Hand-over after the customer visit.

The customer hires out aerial camera equipment to film and survey crews. It wants an electric, remotely piloted multirotor with a three-axis stabilised camera mount, because its present aircraft take too long to repair between jobs. It plans 60 a year and wants each built for no more than €5,000, without camera and transmitter.

What the crews need:

- **Camera:** a reflex body with a short lens, 1.5 kg together, up to 150 mm wide, with a 1/4-20 UNC tripod socket. The lens sees 75° across.
- **View:** endless turning at 60°/s, looking from 30° above level to straight down, and held level through ±30° of roll. The landing gear must stay out of the picture at every heading. Rotor vibration must not blur it.
- **Flight:** 12 minutes at 1,100 W average, on 22.2 V packs that suit the crews' chargers. Packs are changed by hand without tools.
- **Failure:** if one motor stops, the aircraft must still come down under control.
- **Size:** no more than 10 kg at take-off with the camera. With the propellers turning it must stay within a 1.6 m circle, the size of the take-off platform. It stands assembled under a van shelf 0.6 m high.
- **Landing:** firm, level ground. Take the shock as four times the aircraft's weight.
- **Repair:** a broken rotor arm is changed in the field with hand tools, while the other arms stay fixed.
- **Surroundings:** outdoors in dry weather, with dust from the rotor wash.

The builder is a small machine shop with two assemblers. It has no laminating room, and its tooling money stretches only to tools for palm-sized parts.

## Design

## What the camera makes of the aircraft

I budget 7.0 kg without the camera, so 8.5 kg or 83 N at take-off. About 3.1 kg of that is the camera and its mount. Three cases size the structure:

- **Hover:** 83 / 8 = 10.4 N per rotor.
- **One motor lost:** the rest share the thrust unevenly to balance tipping and turning, and must still lift about 1.5 times the weight to leave control.
- **Landing:** 4 × 83.4 = 334 N on the feet.

## Four choices that set the layout

| Question | Chosen | Rejected, and why |
|---|---|---|
| Rotors within 1.6 m | Eight of 381 mm | Six of 508 mm fit, but after a failure four must give 31 N each. Torque goes with thrust × diameter, so each motor needs 1.9 times the peak torque, and a larger controller |
| Landing legs | Turn with the camera | Fixed legs cross the picture once per turn; retracting ones add drives |
| Power beyond the endless axis | Own small pack and receiver | A slip ring needs a hollow shaft and carries servo current through brushes |
| Mount drives | Geared 56 g servos | Direct-drive motors run smoother, but need large motors and costlier control |

Motors stand on a 1,070 mm circle. Neighbours are 2 × 535 × sin 22.5° = 409 mm apart, which leaves 28 mm between tips. The span is 1,070 + 381 = 1,451 mm.

## Arms that come out one at a time

Tubes and plates are woven carbon and epoxy, entered in the program as phenolic laminate, the nearest grade. They are bought as tube and sheet because the shop cannot laminate. The tubes total 5.1 m of 25 × 1 mm wall, about 0.57 kg. Aluminium of the same size would add 0.46 kg.

At 22 N full thrust, the boom's weakest section is the 9 mm lead hole near the hub: 22 N × 392 mm / 303 mm³ = 28 MPa. With 60 GPa along the weave, the tip rises 1.6 mm.

Each boom lies in two split clamps between 2 mm centre plates. A moulded pip sets its depth and angle. The boom's notch is open toward the hub, so slackening four bolts releases it. The same clamp joins nearly every tube. That makes 102 halves per aircraft, or 6,120 a year, enough to pay for palm-sized moulds for its three versions: plain, with a pip, and sloped for the legs. Two orange motor mounts show the pilot the nose.

## Legs, vibration and the pan axis

The front feet stand 60° either side of the lens's heading. With the aircraft level, and seen from the tilt axis, they never come closer than about 47° to the line of sight.

Twelve silicone balls carry the mount. At an estimated 5 N/mm each, 3.1 kg bounces at √(60,000 / 3.1) / 2π = 22 Hz. The rotors hover near 72 Hz, so about a tenth of their shake passes. Four loose pillars catch the mount after 3 mm if the balls let go.

The legs hang below the balls, so landings pass through them: 4 × 5.4 kg × 9.81 / 60 = 3.5 mm of squeeze, with 11 mm free under the lower plate's screw heads.

The rear foot takes 27% of a level landing, 90 N. The camera and cradle add 70 N, which hangs from the post but acts under the pan axis. The rear tube sees (90 N × 313 mm + 70 N × 73 mm) / 435 mm³ = 77 MPa. The front tubes see 60 MPa.

## What each axis needs and gets

| Axis | Needs | Gets without overheating | Bearings |
|---|---|---|---|
| Rotor | 64 W ideal / 0.7 / 450 rad/s = 0.20 N·m | 0.25 N·m, 0.49 peak | In the motor |
| Pan | About 0.05 kg·m² to 60°/s in 0.25 s: 0.21 N·m | 1.9 N·m by belt, 88:18 | Two 6902, 24 mm apart |
| Roll | 2.2 kg, 30 mm off balance: 0.65 N·m | 1.8 N·m by gear sector, 56:12 | Two F686, 42 mm apart |
| Tilt | 1.5 kg, 30 mm off balance: 0.44 N·m | 1.9 N·m by belt, 88:18 | Two F686 each side |

Roll turns only ±35°, so a toothed sector serves in place of a full wheel. The post stands 135 mm behind the pan axis to give the camera room. On landing that offset puts about 10 N·m on the roll bearings, or 280 N on the front one. Its static rating is about 440 N.

The camera slides along a 20 mm slot for balance. A pin in an arc slot stops the tilt at 33° up and 95° down, before its potentiometer runs out.

## Pieces, materials and processes

| Pieces | Material | Process and what it asks |
|---|---|---|
| Plates, 1 to 4 mm | Woven carbon and epoxy, entered as phenolic laminate | Routed; inside corners of at least 1.2 mm |
| Tubes | The same | Sawn, then drilled in a jig |
| Clamp halves | PA6-GF30 | Injection moulded; 1° draft along the bolts |
| Motor mounts, hub, hangers, large pulleys | 6061-T6 | Milled, anodised |
| Pan shaft | 7075-T6 | Turned, socket broached |
| Roll sector | 7075-T6 | Milled and hobbed |
| Tilt axles | Stainless 420 | Turned, hardened to 48 HRC, ground |
| Trunnions, roll pinion | Stainless 303 | Turned; pinion hobbed |
| Feet, tray pads | EPDM | Laser cut from sheet |

Motors, propellers, controllers, servos, belts, bearings, packs and electronics, except the power board, are bought.

## Current and leads

Two 8 Ah packs work in parallel, each through 60 A of fuses, so one can carry the 50 A hover alone. Each speed controller has a 20 A fuse. Controllers lie on the hub and their motor leads run inside the booms. The compass stands on an 85 mm mast on the rear boom, away from the pack current. The tilt servo's and gyro's leads cross the roll axis in free loops.

## Building and repairing

1. Stand the bolts in the lower plate, thread on the clamps and upper plate, then slide in the booms.
2. Fit mounts, motors, controllers and flight electronics, then the battery deck.
3. Turn the craft over. Hang the damper plate with pan shaft and pulley, lay the belt round the shaft, and add the pan hub. Its nut takes 8 N·m, because it clamps thin bearing rings.
4. Add post, roll housing, yoke and cradle, then wiring, legs and packs. Propellers go on last.

To change an arm, unplug three motor leads, slacken four bolts and pull. The rear arm also carries the compass, so its clamp is undone too.

## Check against the brief

- **Payload 1.5 kg, 150 mm wide, 1/4-20 UNC:** met; 170 mm is free between the hangers.
- **12 minutes:** met on paper; 16 Ah × 22.2 V × 0.8 / 1,100 W = 15.5 minutes.
- **1,100 W:** to be tested; 509 W ideal at 50% overall efficiency is 1,020 W.
- **22.2 V, packs changed without tools:** met, with straps and plugs. Ask the customer whether the crews' chargers take the packs' XT90 and JST XH plugs.
- **One motor lost:** to be tested; at an estimated 22 N each, the seven left give at most 5.657 × 22 = 124 N in balance, against 83 N.
- **10 kg:** met by the 8.5 kg budget; weigh the first one.
- **1.6 m circle, 0.6 m high:** met, 1.45 m and 0.52 m.
- **Endless pan, 60°/s:** met, 75°/s.
- **Roll ±30°, tilt 30° up to 90° down:** to be tested with each camera. The axes travel ±35° and 33° up to 95° down, but a large body can strike the mount first, as noted below.
- **Legs out of the picture:** met at every heading with the aircraft level, but missed in steep rolls. Beyond about 12° of roll a front foot enters the picture when the camera looks some 55° down. The front propeller tips stand only about 21° above level, and a 3:2 picture 75° across reaches 27° up, so the lens sees them even when it looks level. Ask the customer whether the flight controller may limit lean to 10° while filming, which keeps the feet out but costs speed and hold in wind, and whether propellers may show in level and upward shots and, at that lean, until the camera looks about 16° down.
- **Blur:** to be tested with a camera running. Servo gear play may shake the picture; if it does, direct-drive motors must replace the servos.
- **Landing at four times weight:** to be tested, level and on one foot. Land level, though one foot will still touch first at times. If one front foot takes its 122 N alone, each pan bearing sees 122 N × 287 mm / 24 mm = 1.46 kN. The 6902's static rating is about 2.2 kN, 1.5 times as much; the slimmer 6802 would see 1.3 kN, about its own rating, with nothing to spare. On one foot the balls also give 2 × 122 N × 287 mm / (12 × 5 N/mm × 80 mm) = 15 mm at one side, past the 11 mm free, so rubber stops must go between the plates, and a one-footed drop must then show that the plates survive the knock. The model that follows has none of the changes still open in this list or below it; the customer's answers on the chargers, the feet, the propellers and the camera's size hold up its release.
- **Arm change:** met; each arm has its own two clamps and four bolts, so hand tools free it while the other seven stay fixed.
- **Dry, dusty use:** to be tested. The bearings are sealed or shielded, but belts, gear sector and motors lie open to the dust.
- **€5,000:** not costed. The servos, untooled flat plates and shared clamp serve it, but parts and labour must be priced before release.

Two more weak spots remain. A camera corner more than 110 mm from the tilt axis strikes the roll housing, and a tall, wide body can reach the pan shaft when roll and tilt combine. Turn each new camera through its travel by hand. Ask the customer for the height and depth of its largest body; if that strikes the housing, the post must stand further back, at a cost in roll bearing load; if it reaches the pan shaft, the camera must hang lower, at a cost in overall height. The laminate's stiffness, and its strength against the 77 MPa of a landing, also need a test on the delivered stock.

design.py (build123d, millimetres) builds the pieces and their assembly, and ends with product, the parts list, where each made piece names the folder of its shop programs. Its other words: bodies: what moves as one, the first standing still; joins: how the copies of a body hold; joints: a tree, each at 0 in the pose drawn; holds_by: the pair that keeps a setting, or hand, or load; stops: copies that meet at the end of a range; couples: gears, screws, belts and cables; order: each copy with the way it comes from, and how far; show: about six seconds of the product at work; carries: the load of its use; yearly: how many are made in a year; spec: the ratings, loads, sizes and flows of such a product; drives: what moves each axis; tools: tool points with their payload; balances: it walks, flies, swims or balances; harnesses: wires and cables with their ends, holds and runs, cut to length. Part 1 of 4:

FILE: design.py
"""Carbon camera octocopter with a three-axis servo gimbal whose legs pan with the camera."""

import math
from collections import defaultdict
from contextlib import contextmanager

from build123d import *


# ---------------------------------------------------------------- stock and fits
CARBON = "phenolic laminate"
PLATE = 2
TUBE_D, TUBE_WALL = 25, 1  # sold sanded to within 0.05
TUBE_R = TUBE_D / 2
TUBE_SEAT = TUBE_D + 0.1  # a metal seat lets the tube slide in until it is pinched
M3, M3_CLEAR, M25, M25_CLEAR, M25_CORE = 3, 3.2, 2.5, 2.7, 2.05
SLIP, PRESS, PLAY = 0.02, 0.03, 0.1
LEAD_IN = 0.3
CORNER = 1.2  # least inside radius of a routed plate

# ---------------------------------------------------------------- tube clamp
BOLT = 16.5  # tube axis to each of a clamp's two bolts
CLAMP_H, CLAMP_W, CLAMP_GAP = 15.5, 10, 0.2
CLAMP_RING_R, CLAMP_POST_D, CLAMP_WEB, DRAFT = 15, 7.4, 3, 1
PIP_D, PIP_H = 3, 1.5  # a pip in one clamp half sets a tube's depth and clocks it
KEY_PLAY = 0.1  # round a pin or screw that clocks a tube
STACK = CLAMP_H + PLATE  # tube axis to the outside of a plate

# ---------------------------------------------------------------- heights of the axes
BOOM_Z, LEG_Z, ROLL_Z, TILT_Z = 404, 335, 182, 169
POST_Y = 135  # pan axis to the post behind it; a reflex body clears the roll housing up to the tilt stop

# ---------------------------------------------------------------- airframe
ARMS = 8
ARM_STEP = 360 / ARMS
ARM_ANGLES = [k * ARM_STEP for k in range(ARMS)]
BLADE_ANGLES = [90, 96, 60, 10, 90, 76, -7, 36]
MARKED_ARMS = (5, 7)  # orange mounts and red bands show the heading
MOTOR_R = 535
ROOT_CLAMPS = (69, 114)
HUB_R, HUB_CORNER, HUB_OPENING_D, HUB_VENT_D = 121, 14, 108, 36
TRIM_T, TRIM_GRIP = 0.8, 3  # U-channel on the edge of the opening
HUB_WINDOW = [(90, -9), (107, -16), (107, 16), (90, 9)]
BOOM_WINDOW_R, BOOM_WINDOW = 98, (16, 20)
HUB_TIE_ANGLES, HUB_TIE_RADII, TIE_SLOT, TIE_BRIDGE = (2.5 * ARM_STEP, 5.5 * ARM_STEP), (78, 108), (3, 6), 4
GROMMET_R, GROMMET_HOLE, GROMMET_BORE, GROMMET_D = 143, 9, 7, 12
BUSH_X, BUSH_T, BUSH_BORE, BUSH_SQUEEZE = -42, 8, 6, 0.6  # foam in the boom's tip keeps the motor leads off the sawn edge
BAND_R, BAND_L, FILM = 413, 55, 0.2
STRAP_W, STRAP_T = 22, 2
DECK_L, DECK_W, DECK_CORNER, DECK_POST_R, DECK_POST_H = 224, 130, (26, 14), 115, 30
DECK_POST_ANGLES = [a + s * ARM_STEP / 2 for a in (0, 180) for s in (1, -1)]
DECK_T, DECK_SLOT, DECK_WINDOW, DECK_PITCH = 3, (24, 4), (22, 20), 34
PACK, PACK_PAD, PACK_Y, PACK_CORNER = (170, 60, 49), (140, 50, 3), 34, 7
PACK_STRAP_W, PACK_STRAP_T, PACK_STRAP_SLOT, PACK_STRAP_LAP = 16, 1.5, (20, 3), 70  # lengthwise round each pack and through the deck
BOARD_D, BOARD_T, BOARD_PITCH, BOARD_POST_H = 102, 1.6, 45, 10  # M3 on a 45 mm square
BOARD_PAD_R, BOARD_INLET = 44, (-33, 12)
SHELF, SHELF_POST_H = 53, 25
FOAM = 2
ESC, ESC_R = (50, 25, 11), 89
ESC_WELL = (13, 21, 6.5)  # the case shrouds the motor's three bullet plugs
CONTROLLER, RECEIVER, PMU = (40, 51, 16), (32, 24, 10), (32, 26, 10)
BAY_R = 98
RECEIVER_ANGLE, PMU_ANGLE = (k * ARM_STEP for k in (1.5, 6.5))
COMPASS_ARM, COMPASS_CLAMP_R, COMPASS_REACH, PUCK_D, PUCK_H = 2, 165, 32, 50, 9  # on the rear boom, away from the pack current
MAST_H, MAST_D, MAST_ROD, MAST_FOOT, MAST_SCREWS = 85, 30, 5, 5, [(0, -10), (0, 10)]  # lifts the puck above the packs
LAMP, LAMP_AT, LAMP_TURN, LAMP_TAB, LAMP_BOOT = (25, 7, 25), (-23, -132), 35, (26, 32), (5, 5)
XT90, SOCKET, SOCKET_X, SOCKET_Y, SOCKET_SCREWS = (20, 21, 10), (22, 25, 13), -111, 14, 16  # XT90 plug body
BALANCE_PLUG, VIDEO_SOCKET = (5.7, 19.8, 7.8), (6, 4.5, 8)  # JST XH 7 and JST PH 2

# ---------------------------------------------------------------- motor mount, about the motor's axis and the boom's
SADDLE_X, SADDLE_W, MOUNT_H = (-66, -24), 31, 14
SADDLE_L, SADDLE_MID = SADDLE_X[1] - SADDLE_X[0], sum(SADDLE_X) / 2
RIB_D, RIB_TOP, CAP_GAP, CAP_BEVEL, CAP_SLOT, CAP_SLOT_PITCH, CAP_SEAT_D = 7, 8.5, 0.6, 4, (11, 4), 8, 5.5
SADDLE_SCREWS = [(SADDLE_MID + x, y) for x in (-15, 15) for y in (-15, 15)]
CAP_SLOTS = [(SADDLE_MID + k * CAP_SLOT_PITCH, 0) for k in (-1.5, -0.5, 0.5, 1.5)]
SADDLE_THREAD, RIB_BLEND = 7, 2.6
TONGUE_L, NOTCH_L, TONGUE_H = 18, 18.4, 2.5  # the cap's tongue lies in a notch of the saddle; square shoulders
MOUNT_PIN = (2.5, 6)  # enters the boom, sets the motor's radius and keeps its axis upright
TABLE_TOP, TABLE_T, TABLE_HALF, TABLE_CORNER = 2.5, 4, 28, 13
TABLE_SCREWS = [(x, y) for x in (-13, 13) for y in (-23.5, 23.5)]
WELL_X, WELL_W, WELL_CORNER = (-23, 21), 38, 10
KEEL_Z, KEEL_T, KEEL_NOSE, KEEL_END, KEEL_SLOT, NOSE_SLOT = -11, 2.5, 18, 27, (40, 12), 7
BELLY_X, BELLY_W, BELLY_T = (-89, -16), 37, 1
BOOM_R = (ROOT_CLAMPS[0] - CLAMP_W / 2, MOTOR_R + SADDLE_X[1] - 1)
MOTOR_D, MOTOR_PCD, MOTOR_SHAFT, MOTOR_LEAD_X = 45, 25, 4, -14  # four M3 on a 25 mm circle
MOTOR_VENT_R, MOTOR_VENT_D, MOTOR_VENT_ANGLES = 15, 7, (-90, 0, 90)  # cooling air rises through plate and base
BASE_H, BELL_Z, CONE_Z, SEAT_Z, SEAT_D = 8.5, (9, 28), 37.5, 39.5, 19
STATOR_D, STATOR_Z, STATOR_TEETH, MAGNETS, MOTOR_BEARING = 40, (11, 25), 18, 24, (11, 4)
PROP_D, PROP_HUB, PROP_SCREWS = 381, 3, 12  # 4 mm pilot and two M3, 12 mm apart
BLADE = [  # radius, chord, pitch angle, thickness, height of the chord's middle
    (8, 9, 0, 2.4, 1.5), (14, 14, 8, 2.6, 2.6), (24, 23, 19, 2.8, 6), (38, 33, 19, 3, 8.3), (62, 39, 15, 3, 8.3),
    (95, 37, 11.5, 2.6, 8), (130, 30, 9, 2, 7.8), (162, 22, 7.5, 1.5, 7.5), (182, 14, 7, 1.1, 7.2), (PROP_D / 2, 5, 6.5, 0.7, 7)]

# ---------------------------------------------------------------- isolation and pan axis
DAMPER_H, BALL_R, BALL_D, BALL_NECK, BALL_LIP = 15, 80, 15, 8, (11, 1.5)
CATCH_R, CATCH_H, CATCH_HOLE, CATCH_WASHER = 61, 18, 10, (14, 1.5)  # free by 3 mm and clear of the power board; they hold the gimbal if the balls let go
DAMPER_PLATE_D, DAMPER_WINDOW = 173, [(40, -6), (61, -12), (61, 12), (40, 6)]
DAMPER_BOSS_D, DAMPER_BOSS_H, KEY_HOLE = 136, 2, 3.6  # twice as thick inside the ring of balls
DAMPER_Z = BOOM_Z - STACK - DAMPER_H  # top of the damper plate's rim
PAN_FLANGE_Z = DAMPER_Z + DAMPER_BOSS_H
PAN_BEARING = (15, 28, 7)  # 6902-2RS, for a landing on one foot
PAN_INNER_D, PAN_LIP_D = 18.8, 25.5
PAN_FLANGE_D, PAN_FLANGE_T, PAN_NECK_D, PAN_THREAD, PAN_THREAD_L, PAN_PCD = 34, 3, 17.5, 12, 18, 26
PAN_RELIEF = (9.6, 4, 1)  # thread relief: diameter, width and root radius
PAN_KEY = (6, 9, 10.5)  # hexagon socket that holds the shaft against the spanner: size, depth and depth of its pilot
PAN_WASHER_BORE, PAN_WASHER_T = 12.2, 5
HOUSING_D, HOUSING_PCD, HOUSING_HOLE = 42, 35, 3.4
PAN_CLAMPS, PAN_ARM_W, LEG_TUBE_R = (27, 68), 43, (22, 215)
PAN_SERVO_CLAMPS, PAN_SERVO_AT, PAN_SERVO_DROP = (84, 121), (92, -34), 3

# ---------------------------------------------------------------- servos, belts and gears
SERVO_BODY, SERVO_SHAFT_X, SERVO_TAB = (40, 20), 10, (54.5, 18, 2.5)  # standard servo
SERVO_LEVELS = (-29.5, -21, -7, 7.5)  # bottom, middle and top case, from the face of the tabs
SERVO_SHOULDER, SERVO_SPLINE_L = 8, 4
SERVO_TABS_X, SERVO_TAB_HOLES = [SERVO_SHAFT_X + x for x in (-24, 24)], (-5, 5)  # 48 x 10 mm
SERVO_HOLES = [(x, y) for x in SERVO_TABS_X for y in SERVO_TAB_HOLES]
NUT_BAR = (6, 16, 6)  # takes both screws of a servo's tab, where no spanner has room
SPLINE_TEETH, SPLINE_D, SPLINE_ROOT, SPLINE_PLAY = 25, 6, 5.4, 0.06  # 25-tooth servo spline
BELT_PITCH, BELT_W, BELT_T, BELT_CORD = 3, 6, 1.2, 0.38  # HTD 3M
WHEEL_TEETH, PULLEY_TEETH, PULLEY_W = 88, 18, 8
GROOVE_D, GROOVE_DEPTH, GROOVE_FLARE, TOOTH_TIP_R = 1.9, 1.28, 10, 0.3  # HTD 3M groove: round floor, flared flanks, rounded tips
WHEEL_R, PULLEY_R = (n * BELT_PITCH / 2 / math.pi - BELT_CORD for n in (WHEEL_TEETH, PULLEY_TEETH))
RIM_R, SPOKES, SPOKE_W, SPOKE_CORNER = 37.5, 6, 4, 3.2
PAN_HUB, TILT_HUB = (34, 5), (16, 5.5)  # diameter and height above the rim; the pan belt runs 4.5 under the balls' lips
WHEEL_FLANGE_D, WHEEL_FLANGE_T = 88, 0.8
FLANGE_D, FLANGE_T, PINION_CAP_D = 20, 1, 11
MODULE, PINION_TEETH, SECTOR_TEETH, SHIFT, BACKLASH = 1.5, 12, 56, 0.3, 0.06
PINION_W, SECTOR_W, SECTOR_HALF = 6, 5, 31
GEAR_CENTRES = MODULE * (PINION_TEETH + SECTOR_TEETH) / 2
AXLE_D, AXLE_FLAT, COLLAR_D = 6, 2.5, 8
F686 = (13, 5, 15, 1.1)  # outside, width, flange and its thickness
POT_D, POT_L, POT_BUSH, POT_SHAFT_L, POT_NUT, POT_PEG = 16, 9.5, (7, 5), 10.5, (10, 2), (6.5, 2)  # M7 x 0.75 bush, 6 mm D shaft
POT_CENTRE = 90  # at mid-track the shaft's flat stands this far from the peg, opposite the tags
ROLL_FLAT, TILT_FLAT, TILT_MIDDLE = 0, 90, 30  # the flats with the camera level, and the middle of the tilt's travel
ROLL_POT_TURN, TILT_POT_TURN = ROLL_FLAT - POT_CENTRE, TILT_FLAT + TILT_MIDDLE - POT_CENTRE  # each case is clocked to mid-track at mid-travel
COUPLING_D, COUPLING_L, COUPLING_SCREWS = 12, 12, (3, 9.5)

# ---------------------------------------------------------------- legs: outward and up from the middle of the leg's clamps
LEG_ANGLES, LEG_R, TAIL_EXTRA = (210, 330, 90), 168.5, 100
LEG_EXTRAS = (0, 0, TAIL_EXTRA)
LEG_CLAMP, LEG_CLAMP_H, LEG_LEAN, LEG_HOLE = 20.5, 14.8, 1.9, 3.4
FOOT_D, FOOT_T, FOOT_BORE, FOOT_SLEEVE_D, TOE_D = 33, 10, 7.3, 7.5, 27
FOOT_AT, LEG_SPACER_AT = (118, FOOT_D / 2 - LEG_Z), (83, -236)
TOE_NOTCH_R, TOE_NOTCH_DEPTH = 5, 2.5
LEG_EDGE = [(-25.5, 17), (-25.5, -38), (-12, -66), (-9, -68), (7, -98), (5, -102), (18.5, -131), (22, -132.5), (102.5, -305), (101.5, -310),
            (110, -322), (128, -315), (129, -306), (126, -303), (62, -133), (63.5, -129), (52.5, -101), (49, -99), (38, -69), (39.5, -66),
            (28.5, -38), (26, -14), (25.5, 17), (20, 19), (-20, 19)]
LEG_WINDOWS = [[(-13.5, -23), (-13.5, -44.5), (37, -100), (11.5, -23)], [(6, -76), (41, -158), (61.5, -159), (47, -123)],
               [(46, -170), (74.5, -229), (87, -229), (66, -171)], [(81, -243), (110, -301), (113.5, -300), (92, -243)],
               [(-14, 13), (-5, 8.5), (5, 8.5), (14, 13)], [(-14, -14), (14, -14), (5, -8.5), (-5, -8.5)]]
LEG_EYE = [(3, -2), (11, -2.5), (18, -6), (18, 5), (11, 2), (3, 1.5)]
SPACER_D, POST_D = 6, 5

# ---------------------------------------------------------------- roll housing: across and up from the roll axis
TEE_THROUGH, TEE_BUTT, TEE_END = 26, (19, 29.5), 13.5  # clamps of a tube joint and the end of its butting tube
ROLL_CLAMPS, ROLL_POSTS, ROLL_SHIM = (84, 46), (31, 20), 2
ROLL_GAP = CLAMP_H + ROLL_SHIM  # middle to the inside of a roll plate
ROLL_FRONT_EDGE = [(21, 89), (21, 12), (23, -5), (20, -28), (13, -42), (15, -47), (22, -50), (22, -58), (11, -58), (10, -47), (5, -42)]
ROLL_REAR_EDGE = [(21, 40), (21, 12), (23, -5), (20, -28), (15, -40), (15, -90)]
ROLL_WINGS = (-43, 31, 95)  # left, right and top edge of the shelves for the electronics
ROLL_WINDOWS = [(65, 21, 28), (30, 21, 22), (-19, 25, 8), (-31, 20, 6)]  # height, width, length
ROLL_EAR, TIE_SLOTS = (17, -53), [(-16.5, 8), (25.5, 88)]
HOLDER_AF, HOLDER_T, HOLDER_SCREW = 25, 4, 10
ROLL_DROP = ROLL_Z - TILT_Z
ROLL_HUB, ROLL_BOSS_D, ROLL_TAB, ROLL_SLIT = (50, 29, 30), 13, (28, 12, 8), 1.5
ROLL_HUB_BOTTOM = -ROLL_DROP - ROLL_HUB[2] / 2
SECTOR_SCREWS = [(x, ROLL_HUB_BOTTOM - ROLL_TAB[2] / 2) for x in (-8, 8)]
TRUNNION_SEAT, TRUNNION_L = 6, (9, 16)
TRUNNION_COLLAR = ROLL_GAP + PLATE - F686[3] - ROLL_HUB[1] / 2
END_SHIM = 0.6  # rings of 0.1 on the front trunnion, chosen to leave under 0.1 of end play
TRUNNION_COLLARS = (TRUNNION_COLLAR - END_SHIM, TRUNNION_COLLAR)
ROLL_KEY_X = 16  # a screw through the hub enters the cross tube, centres it and levels the yoke
ROLL_POT_POSTS, ROLL_POT_H = [(0, -19), (0, 19)], 20
POST_Z = (ROLL_Z + ROLL_CLAMPS[1] - 6.5, LEG_Z - TEE_END)
STABILISER, REGULATOR, GIMBAL_RECEIVER, GYRO = (21, 36, 55), (9, 22, 34), (8, 18, 24), (20, 14, 5)
GIMBAL_PACK, VIDEO = (20, 19, 55), (19, 8, 30)
GIMBAL_RECEIVER_Z, REGULATOR_Z, GYRO_X = 287, 246, -42
TIE_W, TIE_T, TIE_PITCH = 2.5, 0.9, 11

# ---------------------------------------------------------------- yoke and cradle
SIDE_X, SIDE_TUBE_Y = 121, (11, POST_Y + TEE_THROUGH + 6)
PIVOT_CLAMPS, PIVOT_NOSE, PIVOT_HALF, COVER_SHIM = (17, 55), 13, 21, 3
TILT_SERVO_AT, TILT_POT_POSTS, TILT_POT_H = (70.5, -34), [(68, 8), (82, 8)], 35  # back and up from the tilt axis; the servo hangs below it
HANGER_W, BAR_DROP, AXLE_SHIM = 15, 64, 2.5
HANGER_STEM, HANGER_SLIT, HANGER_TOP, HANGER_RING_D, HANGER_SCREWS = 12, 3, 17, 30, [(x, z) for z in (-7, -45) for x in (-4, 4)]
HANGER_RIB_D, HANGER_RIB_W, HANGER_SET = 32, 5, -1.5  # the rib carries the screw that clocks the bar; the set screw stands off the middle
TILT_STOPS, STOP_R, STOP_PIN, STOP_PIN_DEPTH, STOP_SLOT_W, STOP_NOSE_R = (-33, 95), 13, (4, 12), 5, 4.6, 20  # a pin in an arc slot
PIVOT_IN, PIVOT_OUT = SIDE_X - STACK - F686[3], SIDE_X + STACK + F686[3]  # outer faces of a pivot's bearings
TILT_WHEEL_X = SIDE_X + CLAMP_H + SERVO_SHOULDER + FLANGE_T + PULLEY_W  # outer face of the tilt pulleys
TILT_POT_X = SIDE_X + STACK + TILT_POT_H + PLATE
HANGER_X = PIVOT_IN - AXLE_SHIM
AXLE_START = HANGER_X - HANGER_W
IDLE_AXLE_L, DRIVE_AXLE_L = PIVOT_OUT + 3 - AXLE_START, TILT_POT_X - POT_SHAFT_L - 0.5 - AXLE_START
CLIP_GROOVE = (5, 0.75)  # DIN 6799 5
TRAY_W, TRAY_Y, TRAY_T, TRAY_CLAMP = 62, (-36, 54), 4, 25
CAMERA_HOLE, CAMERA_SLOT = 6.5, (24, 44)  # the 1/4-20 UNC screw slides; a lens puts the camera's weight that far ahead of its socket
CAMERA_Y, CAMERA_KNOB = sum(CAMERA_SLOT) / 2, (21, 13)
TRAY_PAD, TRAY_PAD_X = (12, 80, 3), 14
CAMERA_STUD = 4.5  # into the camera's socket, ISO 1222


# ================================================================ shared features
LOW = (Align.CENTER, Align.CENTER, Align.MIN)
HIGH = (Align.CENTER, Align.CENTER, Align.MAX)


def polar(radius, angle):
    return radius * math.cos(math.radians(angle)), radius * math.sin(math.radians(angle))


def both_sides(half):
    """An outline that is symmetric about Y, from its right half."""
    return half + [(-x, y) for x, y in reversed(half)]


def outline(points, radius, mode=Mode.ADD):
    """Adds a polygon with round corners to the open sketch, or takes it away."""
    if sum(a[0] * b[1] - a[1] * b[0] for a, b in zip(points, points[1:] + points[:1])) < 0:
        points = points[::-1]
    with BuildSketch() as shape:
        Polygon(*points, align=None)
        fillet(shape.vertices(), radius)
    add(shape.sketch, mode=mode)


def blend(sketch, radius):
    """Rounds every corner that is left in the open sketch."""
    corners = []
    for vertex in sketch.vertices():
        spot = Vector(vertex)
        ways = [edge % end for edge in sketch.edges() for end in (0, 1) if (edge @ end - spot).length < 1e-4]
        if len(ways) == 2 and ways[0].cross(ways[1]).length > 0.05:
            corners.append(vertex)
    fillet(corners, radius)


def holes(points, diameter):
    with Locations(*points):
        Circle(diameter / 2, mode=Mode.SUBTRACT)


def window(centre, width, height, radius=3):
    with Locations(centre):
        RectangleRounded(width, height, radius, mode=Mode.SUBTRACT)


def bolts(stations):
    """The bolts of clamps that stand along X."""
    return [(x, side * BOLT) for x in stations for side in (1, -1)]


def turned(profile):
    """Revolves (radius, height) points about Z in the open part."""
    with BuildSketch(Plane.XZ) as section:
        Polygon(*profile, align=None)
    revolve(section.sketch, Axis.Z)


def sleeve(bore, outside, length, edge=0):
    with BuildPart() as part:
        with BuildSketch():
            Circle(outside / 2)
            Circle(bore / 2, mode=Mode.SUBTRACT)
        extrude(amount=length)
        if edge:
            chamfer(part.edges().filter_by(GeomType.CIRCLE), edge)
    return part.part


def mouths(part, diameter):
    """The round edges of a bore or shaft of that size."""
    return part.edges().filter_by(GeomType.CIRCLE).filter_by(lambda e: abs(2 * e.radius - diameter) < 1e-3)


def case(size, radius=1.5):
    """The rounded case of a bought unit, standing on z = 0."""
    with BuildPart() as part:
        Box(*size, align=LOW)
        fillet(part.edges(), radius)
    return part.part


def pad(length, width, thickness):
    with BuildPart() as part:
        with BuildSketch():
            RectangleRounded(length, width, 2)
        extrude(amount=thickness)
    return part.part


def spline_points(play=0):
    return [polar(((SPLINE_ROOT if k % 2 else SPLINE_D) - play) / 2, k * 180 / SPLINE_TEETH) for k in range(2 * SPLINE_TEETH)]


def gear_face(teeth, shift):
    """Involute teeth of 20 degrees, the first one on +X."""
    pitch, pressure = MODULE * teeth / 2, math.radians(20)
    base, tip, root = pitch * math.cos(pressure), pitch + MODULE * (1 + shift), pitch - MODULE * (1.25 - shift)
    thickness = MODULE * (math.pi / 2 + 2 * shift * math.tan(pressure)) - BACKLASH

    def half_angle(radius):
        roll = math.acos(min(1, base / radius))
        return math.degrees(thickness / 2 / pitch + math.tan(pressure) - pressure - math.tan(roll) + roll)

    radii = [root + (tip - root) * k / 5 for k in range(6)]
    rising, falling = ([polar(r, side * half_angle(r)) for r in radii] for side in (-1, 1))
    with BuildLine() as tooth:
        Spline(*rising)
        ThreePointArc(rising[-1], (tip, 0), falling[-1])
        Spline(*reversed(falling))
        ThreePointArc(falling[0], polar(root, 180 / teeth), polar(root, 360 / teeth - half_angle(root)))
    return Face(Wire([edge.rotate(Axis.Z, 360 * k / teeth) for k in range(teeth) for edge in tooth.edges()]))


# ================================================================ tubes and clamps
POST_L, CROSS_L = POST_Z[1] - POST_Z[0], 2 * (SIDE_X - TEE_END)
BUTT_PIP = TEE_BUTT[1] - TEE_END
# Holes in a tube's wall: distance from its end, angle round it and diameter.
BOOM_HOLES = [(GROMMET_R - BOOM_R[0], 0, GROMMET_HOLE), (MOTOR_R + SADDLE_MID - BOOM_R[0], 180, MOUNT_PIN[0] + KEY_PLAY)]
LEG_TUBE_HOLES, TAIL_TUBE_HOLES = ([(PAN_CLAMPS[0] - LEG_TUBE_R[0], angle, PIP_D) for angle in (0, 180)]
                                   + [(LEG_R + extra + x - LEG_TUBE_R[0], angle, PIP_D) for x in (-LEG_CLAMP, LEG_CLAMP) for angle in (90, 270)]
                                   for extra in (0, TAIL_EXTRA))
POST_TUBE_HOLES = [(ROLL_Z + ROLL_CLAMPS[1] - POST_Z[0], 270, PIP_D), (POST_L - BUTT_PIP, 0, PIP_D)]
CROSS_TUBE_HOLES = [(BUTT_PIP, 0, PIP_D), (CROSS_L / 2 + ROLL_KEY_X, 0, M3 + KEY_PLAY), (CROSS_L - BUTT_PIP, 0, PIP_D)]
SIDE_TUBE_HOLES = [(PIVOT_CLAMPS[0] - SIDE_TUBE_Y[0], 0, PIP_D)]
CAMERA_BAR_HOLES = [(HANGER_W / 2, 180, M25 + KEY_PLAY), (HANGER_X + TRAY_CLAMP, 0, PIP_D), (2 * HANGER_X - HANGER_W / 2, 180, M25 + KEY_PLAY)]
BOOM_NOTCH = ROOT_CLAMPS[0] - BOOM_R[0]


def tube(length, wall_holes=()):
    with BuildPart() as part:
        add(sleeve(TUBE_D - 2 * TUBE_WALL, TUBE_D, length))
        for distance, angle, diameter in wall_holes:
            with BuildSketch(Plane((0, 0, distance), z_dir=polar(1, angle))):
                Circle(diameter / 2)
            extrude(amount=TUBE_D, mode=Mode.SUBTRACT)
    return part.part


def make_boom():
    """The notch in its root slides onto the inner clamp's pip, so the boom pulls out once its own four bolts are slack."""
    with BuildPart() as part:
        add(tube(BOOM_R[1] - BOOM_R[0], BOOM_HOLES))
        with BuildSketch(Plane.YZ):
            SlotCenterToCenter(2 * BOOM_NOTCH, PIP_D, rotation=90)
        extrude(amount=-TUBE_D, mode=Mode.SUBTRACT)
    return part.part


def make_leg_tube():
    return tube(LEG_TUBE_R[1] - LEG_TUBE_R[0], LEG_TUBE_HOLES)


def make_tail_tube():
    return tube(LEG_TUBE_R[1] - LEG_TUBE_R[0] + TAIL_EXTRA, TAIL_TUBE_HOLES)


def make_post_tube():
    return tube(POST_L, POST_TUBE_HOLES)


def make_cross_tube():
    return tube(CROSS_L, CROSS_TUBE_HOLES)


def make_side_tube():
    return tube(SIDE_TUBE_Y[1] - SIDE_TUBE_Y[0], SIDE_TUBE_HOLES)


def make_camera_bar():
    return tube(2 * HANGER_X, CAMERA_BAR_HOLES)


def clamp_body(lean, height):
    """Half ring, two posts and a web, drafted from the split; the tube lies along Y."""
    tall = CLAMP_H + 2
    slim = tall * math.tan(math.radians(DRAFT))
    with BuildPart() as part:
        Cylinder(CLAMP_RING_R, CLAMP_W + 2, rotation=(90, 0, 0))
        with BuildSketch(Plane.YZ):
            Trapezoid(CLAMP_W, tall, 90 - DRAFT, align=(Align.CENTER, Align.MIN))
        extrude(amount=BOLT, both=True, mode=Mode.INTERSECT)
        with BuildSketch(Plane.YZ):
            Trapezoid(CLAMP_WEB, tall, 90 - DRAFT, align=(Align.CENTER, Align.MIN))
        extrude(amount=BOLT, both=True)
        with Locations((BOLT, 0), (-BOLT, 0)):
            Cone(CLAMP_POST_D / 2, CLAMP_POST_D / 2 - slim, tall, align=LOW)
        split(bisect_by=Plane.XY.offset(CLAMP_GAP))  # the halves stay apart, so the bolts squeeze the tube
        split(bisect_by=Plane(Pos(0, 0, height) * Rot(0, -lean, 0)), keep=Keep.BOTTOM)
    return part.part


def clamp_pin():
    """A bolt's hole, with 0.6 degrees of draft."""
    tall = CLAMP_H + 2
    return Cone(M3_CLEAR / 2 + tall * math.tan(math.radians(0.6)), M3_CLEAR / 2, tall, align=LOW, mode=Mode.PRIVATE)


def make_clamp_half(lean=0, height=CLAMP_H):
    pin = clamp_pin()
    with BuildPart() as part:
        add(clamp_body(lean, height))
        Cylinder(TUBE_R, 2 * CLAMP_W, rotation=(90, 0, 0), mode=Mode.SUBTRACT)
        with Locations((BOLT, 0), (-BOLT, 0)):
            add(pin, mode=Mode.SUBTRACT)
    return part.part


def clamp_pip():
    with BuildPart() as part:
        with Locations((0, 0, TUBE_R - PIP_H)):
            Cylinder((PIP_D - PLAY) / 2, PIP_H + 1, align=LOW)
        chamfer(part.edges().group_by(Axis.Z)[0], LEAD_IN)
    return part.part


def make_keyed_clamp_half(lean=0, height=CLAMP_H):
    with BuildPart() as part:
        add(make_clamp_half(lean, height))
        add(clamp_pip())
    return part.part


def make_leg_clamp_half():
    """Its face slopes, so that a leg's two plates close toward the foot; four pips keep the leg from swinging round its tube."""
    return make_keyed_clamp_half(LEG_LEAN, LEG_CLAMP_H)


def make_tee_plate():
    """One cheek of a tube joint: one tube runs through along X, the other butts against it from -Y."""
    wide, high = TEE_THROUGH + 5.5, BOLT + 4.5
    with BuildPart() as part:
        with BuildSketch():
            outline(both_sides([(wide, high), (wide, -high), (high, -TEE_BUTT[1] - 5.5)]), 4)
            holes(bolts((TEE_THROUGH, -TEE_THROUGH)) + [(y, -x) for x, y in bolts(TEE_BUTT)], M3_CLEAR)
            window((0, 1), 30, 20, 5)
        extrude(amount=PLATE)
    return part.part


# ================================================================ airframe
def centre_face(lamp_tab=False):
    with BuildSketch() as face:
        RegularPolygon(HUB_R, ARMS, major_radius=False, rotation=ARM_STEP / 2)
        fillet(face.vertices(), HUB_CORNER)
        if lamp_tab:
            with Locations((LAMP_AT[0], LAMP_AT[1] + 6)):
                RectangleRounded(*LAMP_TAB, 6)
            blend(face, 3)
        with PolarLocations(0, ARMS):
            holes(bolts(ROOT_CLAMPS), M3_CLEAR)
    return face.sketch


BOARD_HOLES = [(x * BOARD_PITCH / 2, y * BOARD_PITCH / 2) for x in (-1, 1) for y in (-1, 1)]
BALLS = [polar(BALL_R, a + ARM_STEP / 2) for a in ARM_ANGLES]
BLACK_BALLS = [polar(BALL_R, a) for a in ARM_ANGLES[1::2]]
CATCHES = [polar(CATCH_R, a + ARM_STEP / 2) for a in ARM_ANGLES[::2]]
DECK_POSTS = [polar(DECK_POST_R, a) for a in DECK_POST_ANGLES]
SOCKET_THREAD = 7
SOCKET_HOLES = [(SOCKET[0] - 6, side * SOCKET_SCREWS / 2) for side in (1, -1)]


def make_lower_plate():
    with BuildPart() as part:
        with BuildSketch():
            add(centre_face(lamp_tab=True))
            holes([LAMP_AT], LAMP_BOOT[0])
            holes(BALLS + BLACK_BALLS, BALL_NECK)
            holes(CATCHES, CATCH_HOLE)
            holes(BOARD_HOLES, M3_CLEAR)
            Circle(HUB_VENT_D / 2, mode=Mode.SUBTRACT)
            with PolarLocations(0, ARMS, ARM_STEP / 2):
                outline(HUB_WINDOW, 4, Mode.SUBTRACT)
            with PolarLocations(BOOM_WINDOW_R, ARMS):
                RectangleRounded(*BOOM_WINDOW, 4, mode=Mode.SUBTRACT)
        extrude(amount=PLATE)
    return part.part


def make_upper_plate():
    with BuildPart() as part:
        with BuildSketch():
            add(centre_face())
            Circle(HUB_OPENING_D / 2, mode=Mode.SUBTRACT)  # the power leads go down here
            holes(DECK_POSTS, M3_CLEAR)
            with Locations(*[Rot(0, 0, a) for a in DECK_POST_ANGLES]):
                outline(HUB_WINDOW, 4, Mode.SUBTRACT)
            with Locations(*[Rot(0, 0, a) * Pos(r, 0) * Rot(0, 0, 90) for a in HUB_TIE_ANGLES for r in HUB_TIE_RADII]):
                with GridLocations(TIE_BRIDGE + TIE_SLOT[0], 0, 2, 1):
                    RectangleRounded(*TIE_SLOT, CORNER, mode=Mode.SUBTRACT)
        extrude(amount=PLATE)
    return part.part


def make_battery_deck():
    x, y = DECK_L / 2, DECK_W / 2
    with BuildPart() as part:
        with BuildSketch():
            outline(both_sides([(x - DECK_CORNER[0], y), (x, y - DECK_CORNER[1]), (x, DECK_CORNER[1] - y), (x - DECK_CORNER[0], -y)]), 6)
            holes(DECK_POSTS, M3_CLEAR)
            with Locations((SOCKET_X, SOCKET_Y), (SOCKET_X, -SOCKET_Y)):
                holes(SOCKET_HOLES, M25_CLEAR)
            with GridLocations(DECK_PITCH, DECK_W - 14, 5, 2):
                SlotOverall(*DECK_SLOT, mode=Mode.SUBTRACT)  # for strapping other sizes of pack
            with GridLocations(DECK_PITCH, DECK_W - 34, 6, 2):
                SlotOverall(*DECK_SLOT, mode=Mode.SUBTRACT)
            with GridLocations(DECK_PITCH, 0, 5, 1):
                RectangleRounded(*DECK_WINDOW, 4, mode=Mode.SUBTRACT)
            with GridLocations(PACK[0] + PACK_STRAP_SLOT[1], 2 * PACK_Y, 2, 2):
                SlotOverall(*PACK_STRAP_SLOT, rotation=90, mode=Mode.SUBTRACT)
        extrude(amount=DECK_T)
    return part.part


def make_shelf():
    with BuildPart() as part:
        with BuildSketch():
            RectangleRounded(SHELF, SHELF, 4)
            holes(BOARD_HOLES, M3_CLEAR)
        extrude(amount=PLATE)
    return part.part


def make_power_board():
    with BuildPart() as part:
        with BuildSketch():
            Circle(BOARD_D / 2)
            with PolarLocations(BOARD_PAD_R, ARMS):
                holes([(0, 2.5), (0, -2.5)], 1.8)  # XT30 sockets
            with Locations(BOARD_INLET, (BOARD_INLET[0], -BOARD_INLET[1])):
                holes([(0, 7), (0, -7)], 4.4)  # 8 AWG
            holes(BOARD_HOLES, M3_CLEAR)
        extrude(amount=BOARD_T)
    return part.part


def make_compass_plate():
    half = BOLT + 4.5
    with BuildPart() as part:
        with BuildSketch():
            outline([(-5, -half), (COMPASS_REACH + MAST_D / 2, -half), (COMPASS_REACH + MAST_D / 2, half), (-5, half)], 4)
            holes(bolts([0]) + [(COMPASS_REACH + x, y) for x, y in MAST_SCREWS], M3_CLEAR)
        extrude(amount=PLATE)
    return part.part


def make_foam_pad():
    """It fits between the shelf's four screw heads; laid flush with its ends, the controller stands square to the nose."""
    return pad(BOARD_PITCH - 6, CONTROLLER[1], FOAM)


def make_boom_bush():
    return sleeve(BUSH_BORE, TUBE_D - 2 * TUBE_WALL + BUSH_SQUEEZE, BUSH_T)


def table_points(back):
    near = TABLE_HALF - TABLE_CORNER
    half = [(TABLE_HALF, near), (near, TABLE_HALF), (-near, TABLE_HALF), (back, TABLE_HALF + near + back)]
    return half + [(x, -y) for x, y in reversed(half)]


def saddle_face(with_table=False):
    with BuildSketch() as face:
        with Locations((SADDLE_MID, 0)):
            Rectangle(SADDLE_L, SADDLE_W)
        with Locations(*SADDLE_SCREWS):
            Circle(RIB_D / 2)
        if with_table:
            outline(table_points(-TABLE_HALF - 2), 4)
        fillet(face.vertices().filter_by(lambda v: any(abs(math.dist((v.X, v.Y), p) - RIB_D / 2) < 1e-3 for p in SADDLE_SCREWS)), RIB_BLEND)
    return face.sketch


def keel_face():
    with BuildSketch() as face:
        Polygon((SADDLE_X[1], -SADDLE_W / 2), (KEEL_END, -KEEL_NOSE / 2), (KEEL_END, KEEL_NOSE / 2), (SADDLE_X[1], SADDLE_W / 2), align=None)
        fillet(face.vertices().group_by(Axis.X)[-1], 3)
        add(saddle_face())
    return face.sketch


def table_face():
    return saddle_face(with_table=True)


def well_face():
    with BuildSketch() as face:
        with Locations((sum(WELL_X) / 2, 0)):
            RectangleRounded(WELL_X[1] - WELL_X[0], WELL_W, WELL_CORNER)
    return face.sketch


def keel_slot_face():
    with BuildSketch() as face:
        with Locations((-6, 0)):
            SlotOverall(*KEEL_SLOT)
    return face.sketch


def make_mount_base():
    """A saddle for the boom, an open table for the motor, and a keel that braces the table's nose."""
    with BuildPart() as part:
        with BuildSketch(Plane.XY.offset(TABLE_TOP)):
            add(table_face())
        extrude(amount=-TABLE_T)
        with BuildSketch(Plane.XY.offset(KEEL_Z)):
            add(keel_face())
        extrude(amount=TABLE_TOP - TABLE_T - KEEL_Z)
        with BuildSketch(Plane.XY.offset(-MOUNT_H)):
            add(saddle_face())
        extrude(amount=MOUNT_H + KEEL_Z)
        with BuildSketch(Plane.XY.offset(KEEL_Z + KEEL_T)):
            add(well_face())
        extrude(amount=MOUNT_H, mode=Mode.SUBTRACT)
        extrude(keel_slot_face(), amount=-MOUNT_H, mode=Mode.SUBTRACT)
        with BuildSketch(Plane.YZ.offset(SADDLE_X[0])):
            with Locations((0, TUBE_R)):
                SlotCenterToCenter(TUBE_D, TUBE_SEAT, rotation=90)
        extrude(amount=-SADDLE_X[0] + MOTOR_LEAD_X, mode=Mode.SUBTRACT)
        with Locations((MOTOR_LEAD_X, 0, 0)):
            Sphere(TUBE_SEAT / 2, rotation=(0, 90, 0), mode=Mode.SUBTRACT)  # run-out of the saddle
        with Locations((SADDLE_MID, 0, TABLE_TOP)):
            Box(NOTCH_L, 2 * SADDLE_W, 2 * TONGUE_H, mode=Mode.SUBTRACT)
            Hole((MOUNT_PIN[0] - SLIP) / 2)
        with Locations((KEEL_END, 0, TABLE_TOP - TABLE_T)):
            Box(2 * KEEL_END, NOSE_SLOT, MOUNT_H, align=HIGH, mode=Mode.SUBTRACT)
        with Locations(*TABLE_SCREWS):
            Hole(M25 / 2)
        with Locations(*SADDLE_SCREWS):
            Hole(M25_CORE / 2)
            with Locations((0, 0, TABLE_TOP), (0, 0, -MOUNT_H)):
                Cylinder(M25 / 2, 2 * SADDLE_THREAD, mode=Mode.SUBTRACT)
    return part.part


def make_mount_cap():
    bottom = TABLE_TOP + CAP_GAP
    with BuildPart() as part:
        with Locations((SADDLE_MID, 0, bottom)):
            Box(SADDLE_L, SADDLE_W, MOUNT_H - bottom, align=LOW)
        chamfer(part.edges().filter_by(Axis.X).group_by(Axis.Z)[-1], CAP_BEVEL)
        with BuildSketch(Plane.XY.offset(bottom)):
            add(saddle_face())
        extrude(amount=RIB_TOP - bottom)
        with Locations((SADDLE_MID, 0, bottom)):
            Box(TONGUE_L, SADDLE_W, TONGUE_H, align=HIGH)
        with BuildSketch(Plane.YZ):
            Circle(TUBE_SEAT / 2)
        extrude(amount=SADDLE_X[0], mode=Mode.SUBTRACT)
        with Locations(*[(x, y, MOUNT_H) for x, y in SADDLE_SCREWS]):
            CounterBoreHole(M25_CLEAR / 2, CAP_SEAT_D / 2, MOUNT_H - RIB_TOP)
        with BuildSketch(Plane.XY.offset(MOUNT_H)):
            with Locations(*CAP_SLOTS):
                SlotOverall(*CAP_SLOT, rotation=90)
        extrude(amount=-MOUNT_H, mode=Mode.SUBTRACT)
    return part.part


MOTOR_SCREWS = [polar(MOTOR_PCD / 2, a) for a in (45, 135, 225, 315)]
MOTOR_VENTS = [polar(MOTOR_VENT_R, a) for a in MOTOR_VENT_ANGLES]
PROP_HOLES = [(0, side * PROP_SCREWS / 2) for side in (1, -1)]


def make_motor_plate():
    with BuildPart() as part:
        with BuildSketch():
            outline(table_points(SADDLE_X[1] + 0.5), 4)
            holes(TABLE_SCREWS, M25_CLEAR)
            holes(MOTOR_SCREWS, M3_CLEAR)
            Circle(5, mode=Mode.SUBTRACT)  # clears the shaft's circlip
            holes(MOTOR_VENTS, MOTOR_VENT_D + 0.5)
            window((MOTOR_LEAD_X - 1, 0), 9, 12)
        extrude(amount=PLATE)
    return part.part


def make_belly_plate():
    """The thin shelf under a mount, for builders who put the speed controller there."""
    half = [(BELLY_X[1], 10), (SADDLE_X[1], BELLY_W / 2), (SADDLE_X[0], BELLY_W / 2), (BELLY_X[0], 13)]
    with BuildPart() as part:
        with BuildSketch():
            outline(half + [(x, -y) for x, y in reversed(half)], 4)
            holes(SADDLE_SCREWS, M25_CLEAR)
            window((SADDLE_MID, 0), 22, 16)
            window((BELLY_X[0] + 12, 0), 12, 16)
        extrude(amount=BELLY_T)
    return part.part


# ================================================================ pan stage and legs
PAN_SCREWS = [polar(PAN_PCD / 2, a) for a in (0, 90, 180, 270)]
HOUSING_BOLTS = [polar(HOUSING_PCD / 2, a + 60) for a in LEG_ANGLES]
PAN_NECK_L = PAN_FLANGE_Z - LEG_Z - CLAMP_H
PAN_SEAT_END = PAN_NECK_L + 2 * CLAMP_H - 0.5  # short of the lower ring's face, so the nut draws the rings tight
PAN_SHAFT_L = PAN_NECK_L + 2 * CLAMP_H + PAN_WASHER_T + PAN_THREAD_L


def make_damper_plate():
    with BuildPart() as part:
        Cylinder(DAMPER_PLATE_D / 2, PLATE, align=LOW)
        Cylinder(DAMPER_BOSS_D / 2, PLATE + DAMPER_BOSS_H, align=LOW)
        with BuildSketch():
            with PolarLocations(0, ARMS):
                outline(DAMPER_WINDOW, 5)
                with Locations(*bolts(ROOT_CLAMPS[:1])):
                    Circle(KEY_HOLE / 2)  # a key reaches the inner boom bolts
        extrude(amount=PLATE + DAMPER_BOSS_H, mode=Mode.SUBTRACT)
        Hole((PAN_NECK_D + PLAY) / 2)
        with Locations(*BALLS, *BLACK_BALLS):
            Hole(BALL_NECK / 2)
        with Locations(*CATCHES, *PAN_SCREWS):
            Hole(M3_CLEAR / 2)
    return part.part


def make_catch_washer():
    return sleeve(M3_CLEAR, *CATCH_WASHER)


def pan_shaft_profile():
    """From the threaded end to the flange's rim."""
    thread, seat, neck = PAN_THREAD / 2, (PAN_BEARING[0] - SLIP) / 2, (PAN_NECK_D - 2 * SLIP) / 2
    return [(thread - 1.2, -PAN_SHAFT_L), (thread, 1.2 - PAN_SHAFT_L), (thread, -PAN_SEAT_END), (seat - 0.5, -PAN_SEAT_END), (seat, 0.5 - PAN_SEAT_END),
            (seat, -PAN_NECK_L), (neck - LEAD_IN, -PAN_NECK_L), (neck, LEAD_IN - PAN_NECK_L), (neck, 0), (PAN_FLANGE_D / 2, 0), (PAN_FLANGE_D / 2, PAN_FLANGE_T)]


def make_pan_shaft():
    """Solid. Its nut takes 8 N m only, as it clamps the bearings' thin inner rings and their spacer."""
    (relief, width, root), (key, key_depth, pilot_depth) = PAN_RELIEF, PAN_KEY
    with BuildPart() as part:
        turned(pan_shaft_profile() + [(0, PAN_FLANGE_T), (0, -PAN_SHAFT_L)])
        with BuildSketch(Plane.XZ):
            with Locations((relief / 2, -PAN_SEAT_END)):
                RectangleRounded(PAN_THREAD, width, root, align=(Align.MIN, Align.MAX))
        revolve(axis=Axis.Z, mode=Mode.SUBTRACT)
        with Locations((0, 0, -PAN_SHAFT_L)):
            Cylinder(key / 2, pilot_depth, align=LOW, mode=Mode.SUBTRACT)
        hex_socket(key_depth - PAN_SHAFT_L, key + PLAY / 2, key_depth)
        with Locations(*PAN_SCREWS):
            Hole(M3_CLEAR / 2)
    return part.part


def make_pan_housing():
    with BuildPart() as part:
        add(sleeve(PAN_BEARING[1], HOUSING_D, 2 * CLAMP_H, LEAD_IN))
        with Locations(*HOUSING_BOLTS):
            Hole(HOUSING_HOLE / 2)
    return part.part


def make_outer_spacer():
    """Shorter than the inner spacer, so the nut's force never passes through the balls."""
    return sleeve(PAN_LIP_D, PAN_BEARING[1] - PLAY, 2 * (CLAMP_H - PAN_BEARING[2]) - PLAY)


def make_inner_spacer():
    return sleeve(PAN_BEARING[0] + PLAY, PAN_NECK_D, 2 * (CLAMP_H - PAN_BEARING[2]))


def make_pan_washer():
    return sleeve(PAN_WASHER_BORE, PAN_NECK_D, PAN_WASHER_T)


def servo_seat(at, turn):
    """Cuts a servo's opening and its four holes in the open sketch."""
    with Locations(Pos(*at) * Rot(0, 0, turn)):
        window((SERVO_SHAFT_X, 0), SERVO_BODY[0] + 0.6, SERVO_BODY[1] + 0.6, CORNER)
        holes(SERVO_HOLES, M3_CLEAR)


def make_pan_plate():
    end, half = PAN_CLAMPS[1] + 5, PAN_ARM_W / 2
    arm = [(end, -half), (end, half), (half / math.tan(math.radians(60)), half)]
    with BuildPart() as part:
        with BuildSketch():
            outline([tuple(Vector(p).rotate(Axis.Z, a))[:2] for a in LEG_ANGLES for p in arm], 5)
            Circle(PAN_LIP_D / 2, mode=Mode.SUBTRACT)  # its lip keeps the bearing's outer ring
            holes(HOUSING_BOLTS, M3_CLEAR)
            with PolarLocations(0, len(LEG_ANGLES), LEG_ANGLES[0]):
                holes(bolts(PAN_CLAMPS), M3_CLEAR)
                window((sum(PAN_CLAMPS) / 2, 0), 24, 18, 5)
        extrude(amount=PLATE)
    return part.part


def make_pan_servo_plate():
    """It slides along the leg tube with its clamps to tension the belt."""
    x, y = PAN_SERVO_AT
    first, last, edge = PAN_SERVO_CLAMPS[0] - 5, x + 39, BOLT + 4.5
    with BuildPart() as part:
        with BuildSketch():
            outline([(first, edge), (first, y + 12), (x - 19, y + 9), (x - 19, y - 15), (last, y - 15), (last, y + 12), (last - 5, edge)], 3)
            holes(bolts(PAN_SERVO_CLAMPS), M3_CLEAR)
            window((sum(PAN_SERVO_CLAMPS) / 2, 0), 20, 20, 5)
            servo_seat(PAN_SERVO_AT, 0)
        extrude(amount=PLATE)
    return part.part


def groove_radius(radius):
    """The circle on which the round floors of a pulley's grooves are centred."""
    return radius - GROOVE_DEPTH + GROOVE_D / 2


def groove_edges(radius):
    """The groove on +X, from rim to rim: tip radius, flank, floor, flank, tip radius."""
    floor, along, across = Vector(groove_radius(radius), 0), Vector(polar(1, GROOVE_FLARE)), Vector(polar(1, GROOVE_FLARE + 90))
    beside = floor + across * (GROOVE_D / 2 + TOOTH_TIP_R)
    tip = beside + along * (math.sqrt((radius - TOOTH_TIP_R) ** 2 - beside.dot(across) ** 2) - beside.dot(along))
    left = [floor + across * GROOVE_D / 2, tip - across * TOOTH_TIP_R, tip + (tip.normalized() - across).normalized() * TOOTH_TIP_R, tip.normalized() * radius]
    right = [Vector(p.X, -p.Y) for p in left]
    return [Edge.make_three_point_arc(*right[:0:-1]), Edge.make_line(right[1], right[0]), Edge.make_three_point_arc(right[0], (radius - GROOVE_DEPTH, 0), left[0]),
            Edge.make_line(*left[:2]), Edge.make_three_point_arc(*left[1:])]


def toothed_face(radius, teeth):
    groove, pitch = groove_edges(radius), 360 / teeth
    land = Edge.make_three_point_arc(groove[-1] @ 1, polar(radius, pitch / 2), (groove[0] @ 0).rotate(Axis.Z, pitch))
    return Face(Wire([edge.rotate(Axis.Z, k * pitch) for k in range(teeth) for edge in (*groove, land)]))


def spoke_windows(hub_d):
    with BuildSketch() as face:
        Circle(RIM_R)
        Circle(hub_d / 2 + 3, mode=Mode.SUBTRACT)
        with PolarLocations(RIM_R / 2, SPOKES):
            Rectangle(RIM_R + 2, SPOKE_W, mode=Mode.SUBTRACT)
        fillet(face.vertices(), SPOKE_CORNER)
    return face.sketch


def wheel(hub, bore):
    with BuildPart() as part:
        with BuildSketch():
            add(toothed_face(WHEEL_R, WHEEL_TEETH))
            add(spoke_windows(hub[0]), mode=Mode.SUBTRACT)
        extrude(amount=PULLEY_W)
        Cylinder(hub[0] / 2, PULLEY_W + hub[1], align=LOW)
        Hole(bore / 2)
    return part.part


def make_pan_pulley():
    with BuildPart() as part:
        add(wheel(PAN_HUB, PAN_NECK_D))
        chamfer(mouths(part, PAN_NECK_D), LEAD_IN)
        with Locations(*PAN_SCREWS):
            Hole(M3 / 2)
    return part.part

def make_tilt_pulley():
    with BuildPart() as part:
        add(wheel(TILT_HUB, AXLE_D))
        add(sleeve(AXLE_D, COLLAR_D, TILT_WHEEL_X - PIVOT_OUT))  # this nose bears on the inner ring only
        chamfer(mouths(part, AXLE_D), LEAD_IN)
        for plane in (Plane.YZ, Plane.XZ):  # two set screws hold 5 N m, more than the stalled servo gives
            with BuildSketch(plane):
                with Locations((0, PULLEY_W + TILT_HUB[1] / 2)):
                    Circle(M3 / 2)
            extrude(amount=TILT_HUB[0], mode=Mode.SUBTRACT)
    return part.part


def make_servo_pulley():
    with BuildPart() as part:
        with BuildSketch():
            add(toothed_face(PULLEY_R, PULLEY_TEETH))
            Polygon(*spline_points(), align=None, mode=Mode.SUBTRACT)
        extrude(amount=PULLEY_W)
    return part.part


def make_wheel_flange():
    return sleeve(2 * RIM_R, WHEEL_FLANGE_D, WHEEL_FLANGE_T)


def make_pulley_flange():
    return sleeve(SPLINE_D + 0.2, FLANGE_D, FLANGE_T)


def make_pulley_cap():
    return sleeve(M3_CLEAR, FLANGE_D, FLANGE_T)


def make_pinion_cap():
    return sleeve(M3_CLEAR, PINION_CAP_D, FLANGE_T)


def make_nut_bar():
    with BuildPart() as part:
        Box(*NUT_BAR, align=HIGH)
        with Locations(*[(0, y) for y in SERVO_TAB_HOLES]):
            Hole(M3 / 2)
    return part.part


def make_leg_plate():
    with BuildPart() as part:
        with BuildSketch() as face:
            Polygon(*LEG_EDGE, align=None)
            with Locations(FOOT_AT):
                Circle(TOE_D / 2)
                holes([(0, TOE_NOTCH_DEPTH - TOE_NOTCH_R - TOE_D / 2)], 2 * TOE_NOTCH_R)
            with Locations((LEG_CLAMP, BOLT), (-LEG_CLAMP, BOLT)):
                Circle(5.5)
            blend(face, CORNER)
            for points in LEG_WINDOWS + [LEG_EYE, [(-x, y) for x, y in LEG_EYE]]:
                outline(points, CORNER, Mode.SUBTRACT)
            holes(bolts((LEG_CLAMP, -LEG_CLAMP)) + [FOOT_AT, LEG_SPACER_AT], LEG_HOLE)
        extrude(amount=PLATE)
    return part.part


def leg_gap(height):
    """Middle of a leg to the inside of its plates, at a height above the tube's axis."""
    return LEG_CLAMP_H + height * math.tan(math.radians(LEG_LEAN))


LEG_SPACER_L, FOOT_SLEEVE_L = (round(2 * leg_gap(z - SPACER_D / 2), 2) for _, z in (LEG_SPACER_AT, FOOT_AT))


def make_leg_spacer():
    return sleeve(M3_CLEAR, SPACER_D, LEG_SPACER_L)


def make_foot():
    return sleeve(FOOT_BORE, FOOT_D, FOOT_T)


def make_foot_sleeve():
    return sleeve(M3_CLEAR, FOOT_SLEEVE_D, FOOT_SLEEVE_L)  # limits the squeeze on the rubber


# ================================================================ roll axis
ROLL_BOLTS = [(y, x) for x, y in bolts(ROLL_CLAMPS)]
ROLL_POST_HOLES = [(y, x) for x, y in bolts(ROLL_POSTS)]
HOLDER_HOLES = [(HOLDER_SCREW, 0), (-HOLDER_SCREW, 0)]


def roll_holes():
    holes(ROLL_BOLTS + ROLL_POST_HOLES, M3_CLEAR)
    holes(HOLDER_HOLES, M25_CLEAR)
    Circle((F686[2] + SLIP) / 2, mode=Mode.SUBTRACT)  # the bearing's flange is the holder's pilot


def make_roll_front_plate():
    with BuildPart() as part:
        with BuildSketch():
            outline(both_sides(ROLL_FRONT_EDGE), 4)
            roll_holes()
            holes(both_sides([ROLL_EAR]), M3_CLEAR)
            for height, width, length in ROLL_WINDOWS:
                window((0, height), width, length, 2.5)
        extrude(amount=PLATE)
    return part.part


def make_roll_rear_plate():
    left, right, top = ROLL_WINGS
    low = ROLL_REAR_EDGE[0][1]
    with BuildPart() as part:
        with BuildSketch():
            outline([(right, top), (right, low)] + both_sides(ROLL_REAR_EDGE) + [(left, low), (left, top)], 3)
            roll_holes()
            holes(ROLL_POT_POSTS, M3_CLEAR)
            for slot in TIE_SLOTS:
                window(slot, *TIE_SLOT, CORNER)  # for a cable tie
            servo_seat((0, -GEAR_CENTRES), -90)
        extrude(amount=PLATE)
    return part.part


def make_bearing_holder():
    with BuildPart() as part:
        with BuildSketch() as face:
            RegularPolygon(HOLDER_AF / 2, 8, major_radius=False, rotation=22.5)
            fillet(face.vertices(), 2)
            Circle((F686[0] + SLIP) / 2, mode=Mode.SUBTRACT)
            holes(HOLDER_HOLES, M25_CLEAR)
        extrude(amount=HOLDER_T)
        chamfer(mouths(part, F686[0] + SLIP), LEAD_IN)
    return part.part


def roll_hub_face():
    """The hub seen along the roll axis."""
    with BuildSketch() as face:
        with Locations((0, -ROLL_DROP)):
            Rectangle(ROLL_HUB[0], ROLL_HUB[2])
        Circle(ROLL_BOSS_D / 2)
        with Locations((0, ROLL_HUB_BOTTOM)):
            Rectangle(ROLL_TAB[0], 2 * ROLL_TAB[2])
        fillet(face.vertices().filter_by(lambda v: abs(v.X) < ROLL_HUB[0] / 2 - 1 and v.Y > ROLL_HUB_BOTTOM - 1), 5.5)
    return face.sketch


def make_roll_hub():
    """A slit collar round the cross tube; the roll axis is Z, and up is Y."""
    with BuildPart() as part:
        extrude(roll_hub_face(), amount=ROLL_HUB[1] / 2, both=True)
        with Locations(*[(0, ROLL_HUB_BOTTOM - ROLL_TAB[2], side * (ROLL_TAB[1] + ROLL_HUB[1]) / 2) for side in (1, -1)]):
            Box(ROLL_HUB[0], 2 * ROLL_TAB[2], ROLL_HUB[1], mode=Mode.SUBTRACT)
        with Locations((0, -ROLL_DROP, 0)):
            Cylinder(TUBE_SEAT / 2, ROLL_HUB[0], rotation=(0, 90, 0), mode=Mode.SUBTRACT)
        chamfer(mouths(part, TUBE_SEAT).sort_by(Axis.X)[-1], LEAD_IN)
        with BuildSketch(Plane.XZ.offset(ROLL_DROP)):
            with Locations((ROLL_KEY_X, 0)):
                Circle(M3 / 2)
        extrude(amount=-ROLL_HUB[2], mode=Mode.SUBTRACT)
        with Locations((0, ROLL_HUB_BOTTOM, 0)):
            Box(ROLL_HUB[0], 2 * ROLL_TAB[2], ROLL_SLIT, mode=Mode.SUBTRACT)
        Hole(AXLE_D / 2)
        chamfer(mouths(part, AXLE_D), LEAD_IN)
        with Locations(*SECTOR_SCREWS):
            Hole(M3_CLEAR / 2)
    return part.part


def sector_blank_face():
    with BuildSketch() as face:
        Circle(MODULE * (SECTOR_TEETH / 2 + 1 - SHIFT))
        with Locations((0, ROLL_HUB_BOTTOM)):
            Rectangle(2 * SECTOR_HALF, GEAR_CENTRES, align=(Align.CENTER, Align.MAX), mode=Mode.INTERSECT)
    return face.sketch


def make_roll_sector():
    """Its straight edge lies against the hub's underside, which keys it."""
    with BuildPart() as part:
        with BuildSketch():
            add(gear_face(SECTOR_TEETH, -SHIFT))
            with Locations((0, ROLL_HUB_BOTTOM)):
                Rectangle(2 * SECTOR_HALF, GEAR_CENTRES, align=(Align.CENTER, Align.MAX), mode=Mode.INTERSECT)
            holes(SECTOR_SCREWS, M3)
        extrude(amount=SECTOR_W)
    return part.part


def make_roll_pinion():
    with BuildPart() as part:
        with BuildSketch():
            add(gear_face(PINION_TEETH, SHIFT))
            Polygon(*spline_points(), align=None, mode=Mode.SUBTRACT)
        extrude(amount=PINION_W)
    return part.part


def trunnion_profile(length, collar):
    """Journal, collar and press seat along Z, from the hub's face."""
    seat, journal = (AXLE_D + PRESS) / 2, (AXLE_D - SLIP) / 2
    return [(0, length), (journal - LEAD_IN, length), (journal, length - LEAD_IN), (journal, collar), (COLLAR_D / 2, collar),
            (COLLAR_D / 2, 0), (seat, 0), (seat, LEAD_IN - TRUNNION_SEAT), (seat - LEAD_IN, -TRUNNION_SEAT), (0, -TRUNNION_SEAT)]


def flats(spans):
    """Mills set-screw flats on the +X side of the open part."""
    for low, high in spans:
        with Locations((AXLE_FLAT + 1, 0, low)):
            Box(2, AXLE_D, high - low, align=LOW, mode=Mode.SUBTRACT)


TRUNNION_FLATS = [(TRUNNION_L[1] - 6, TRUNNION_L[1])]


def make_front_trunnion():
    with BuildPart() as part:
        turned(trunnion_profile(TRUNNION_L[0], TRUNNION_COLLARS[0]))
    return part.part


def make_rear_trunnion():
    with BuildPart() as part:
        turned(trunnion_profile(TRUNNION_L[1], TRUNNION_COLLARS[1]))
        flats(TRUNNION_FLATS)
    return part.part
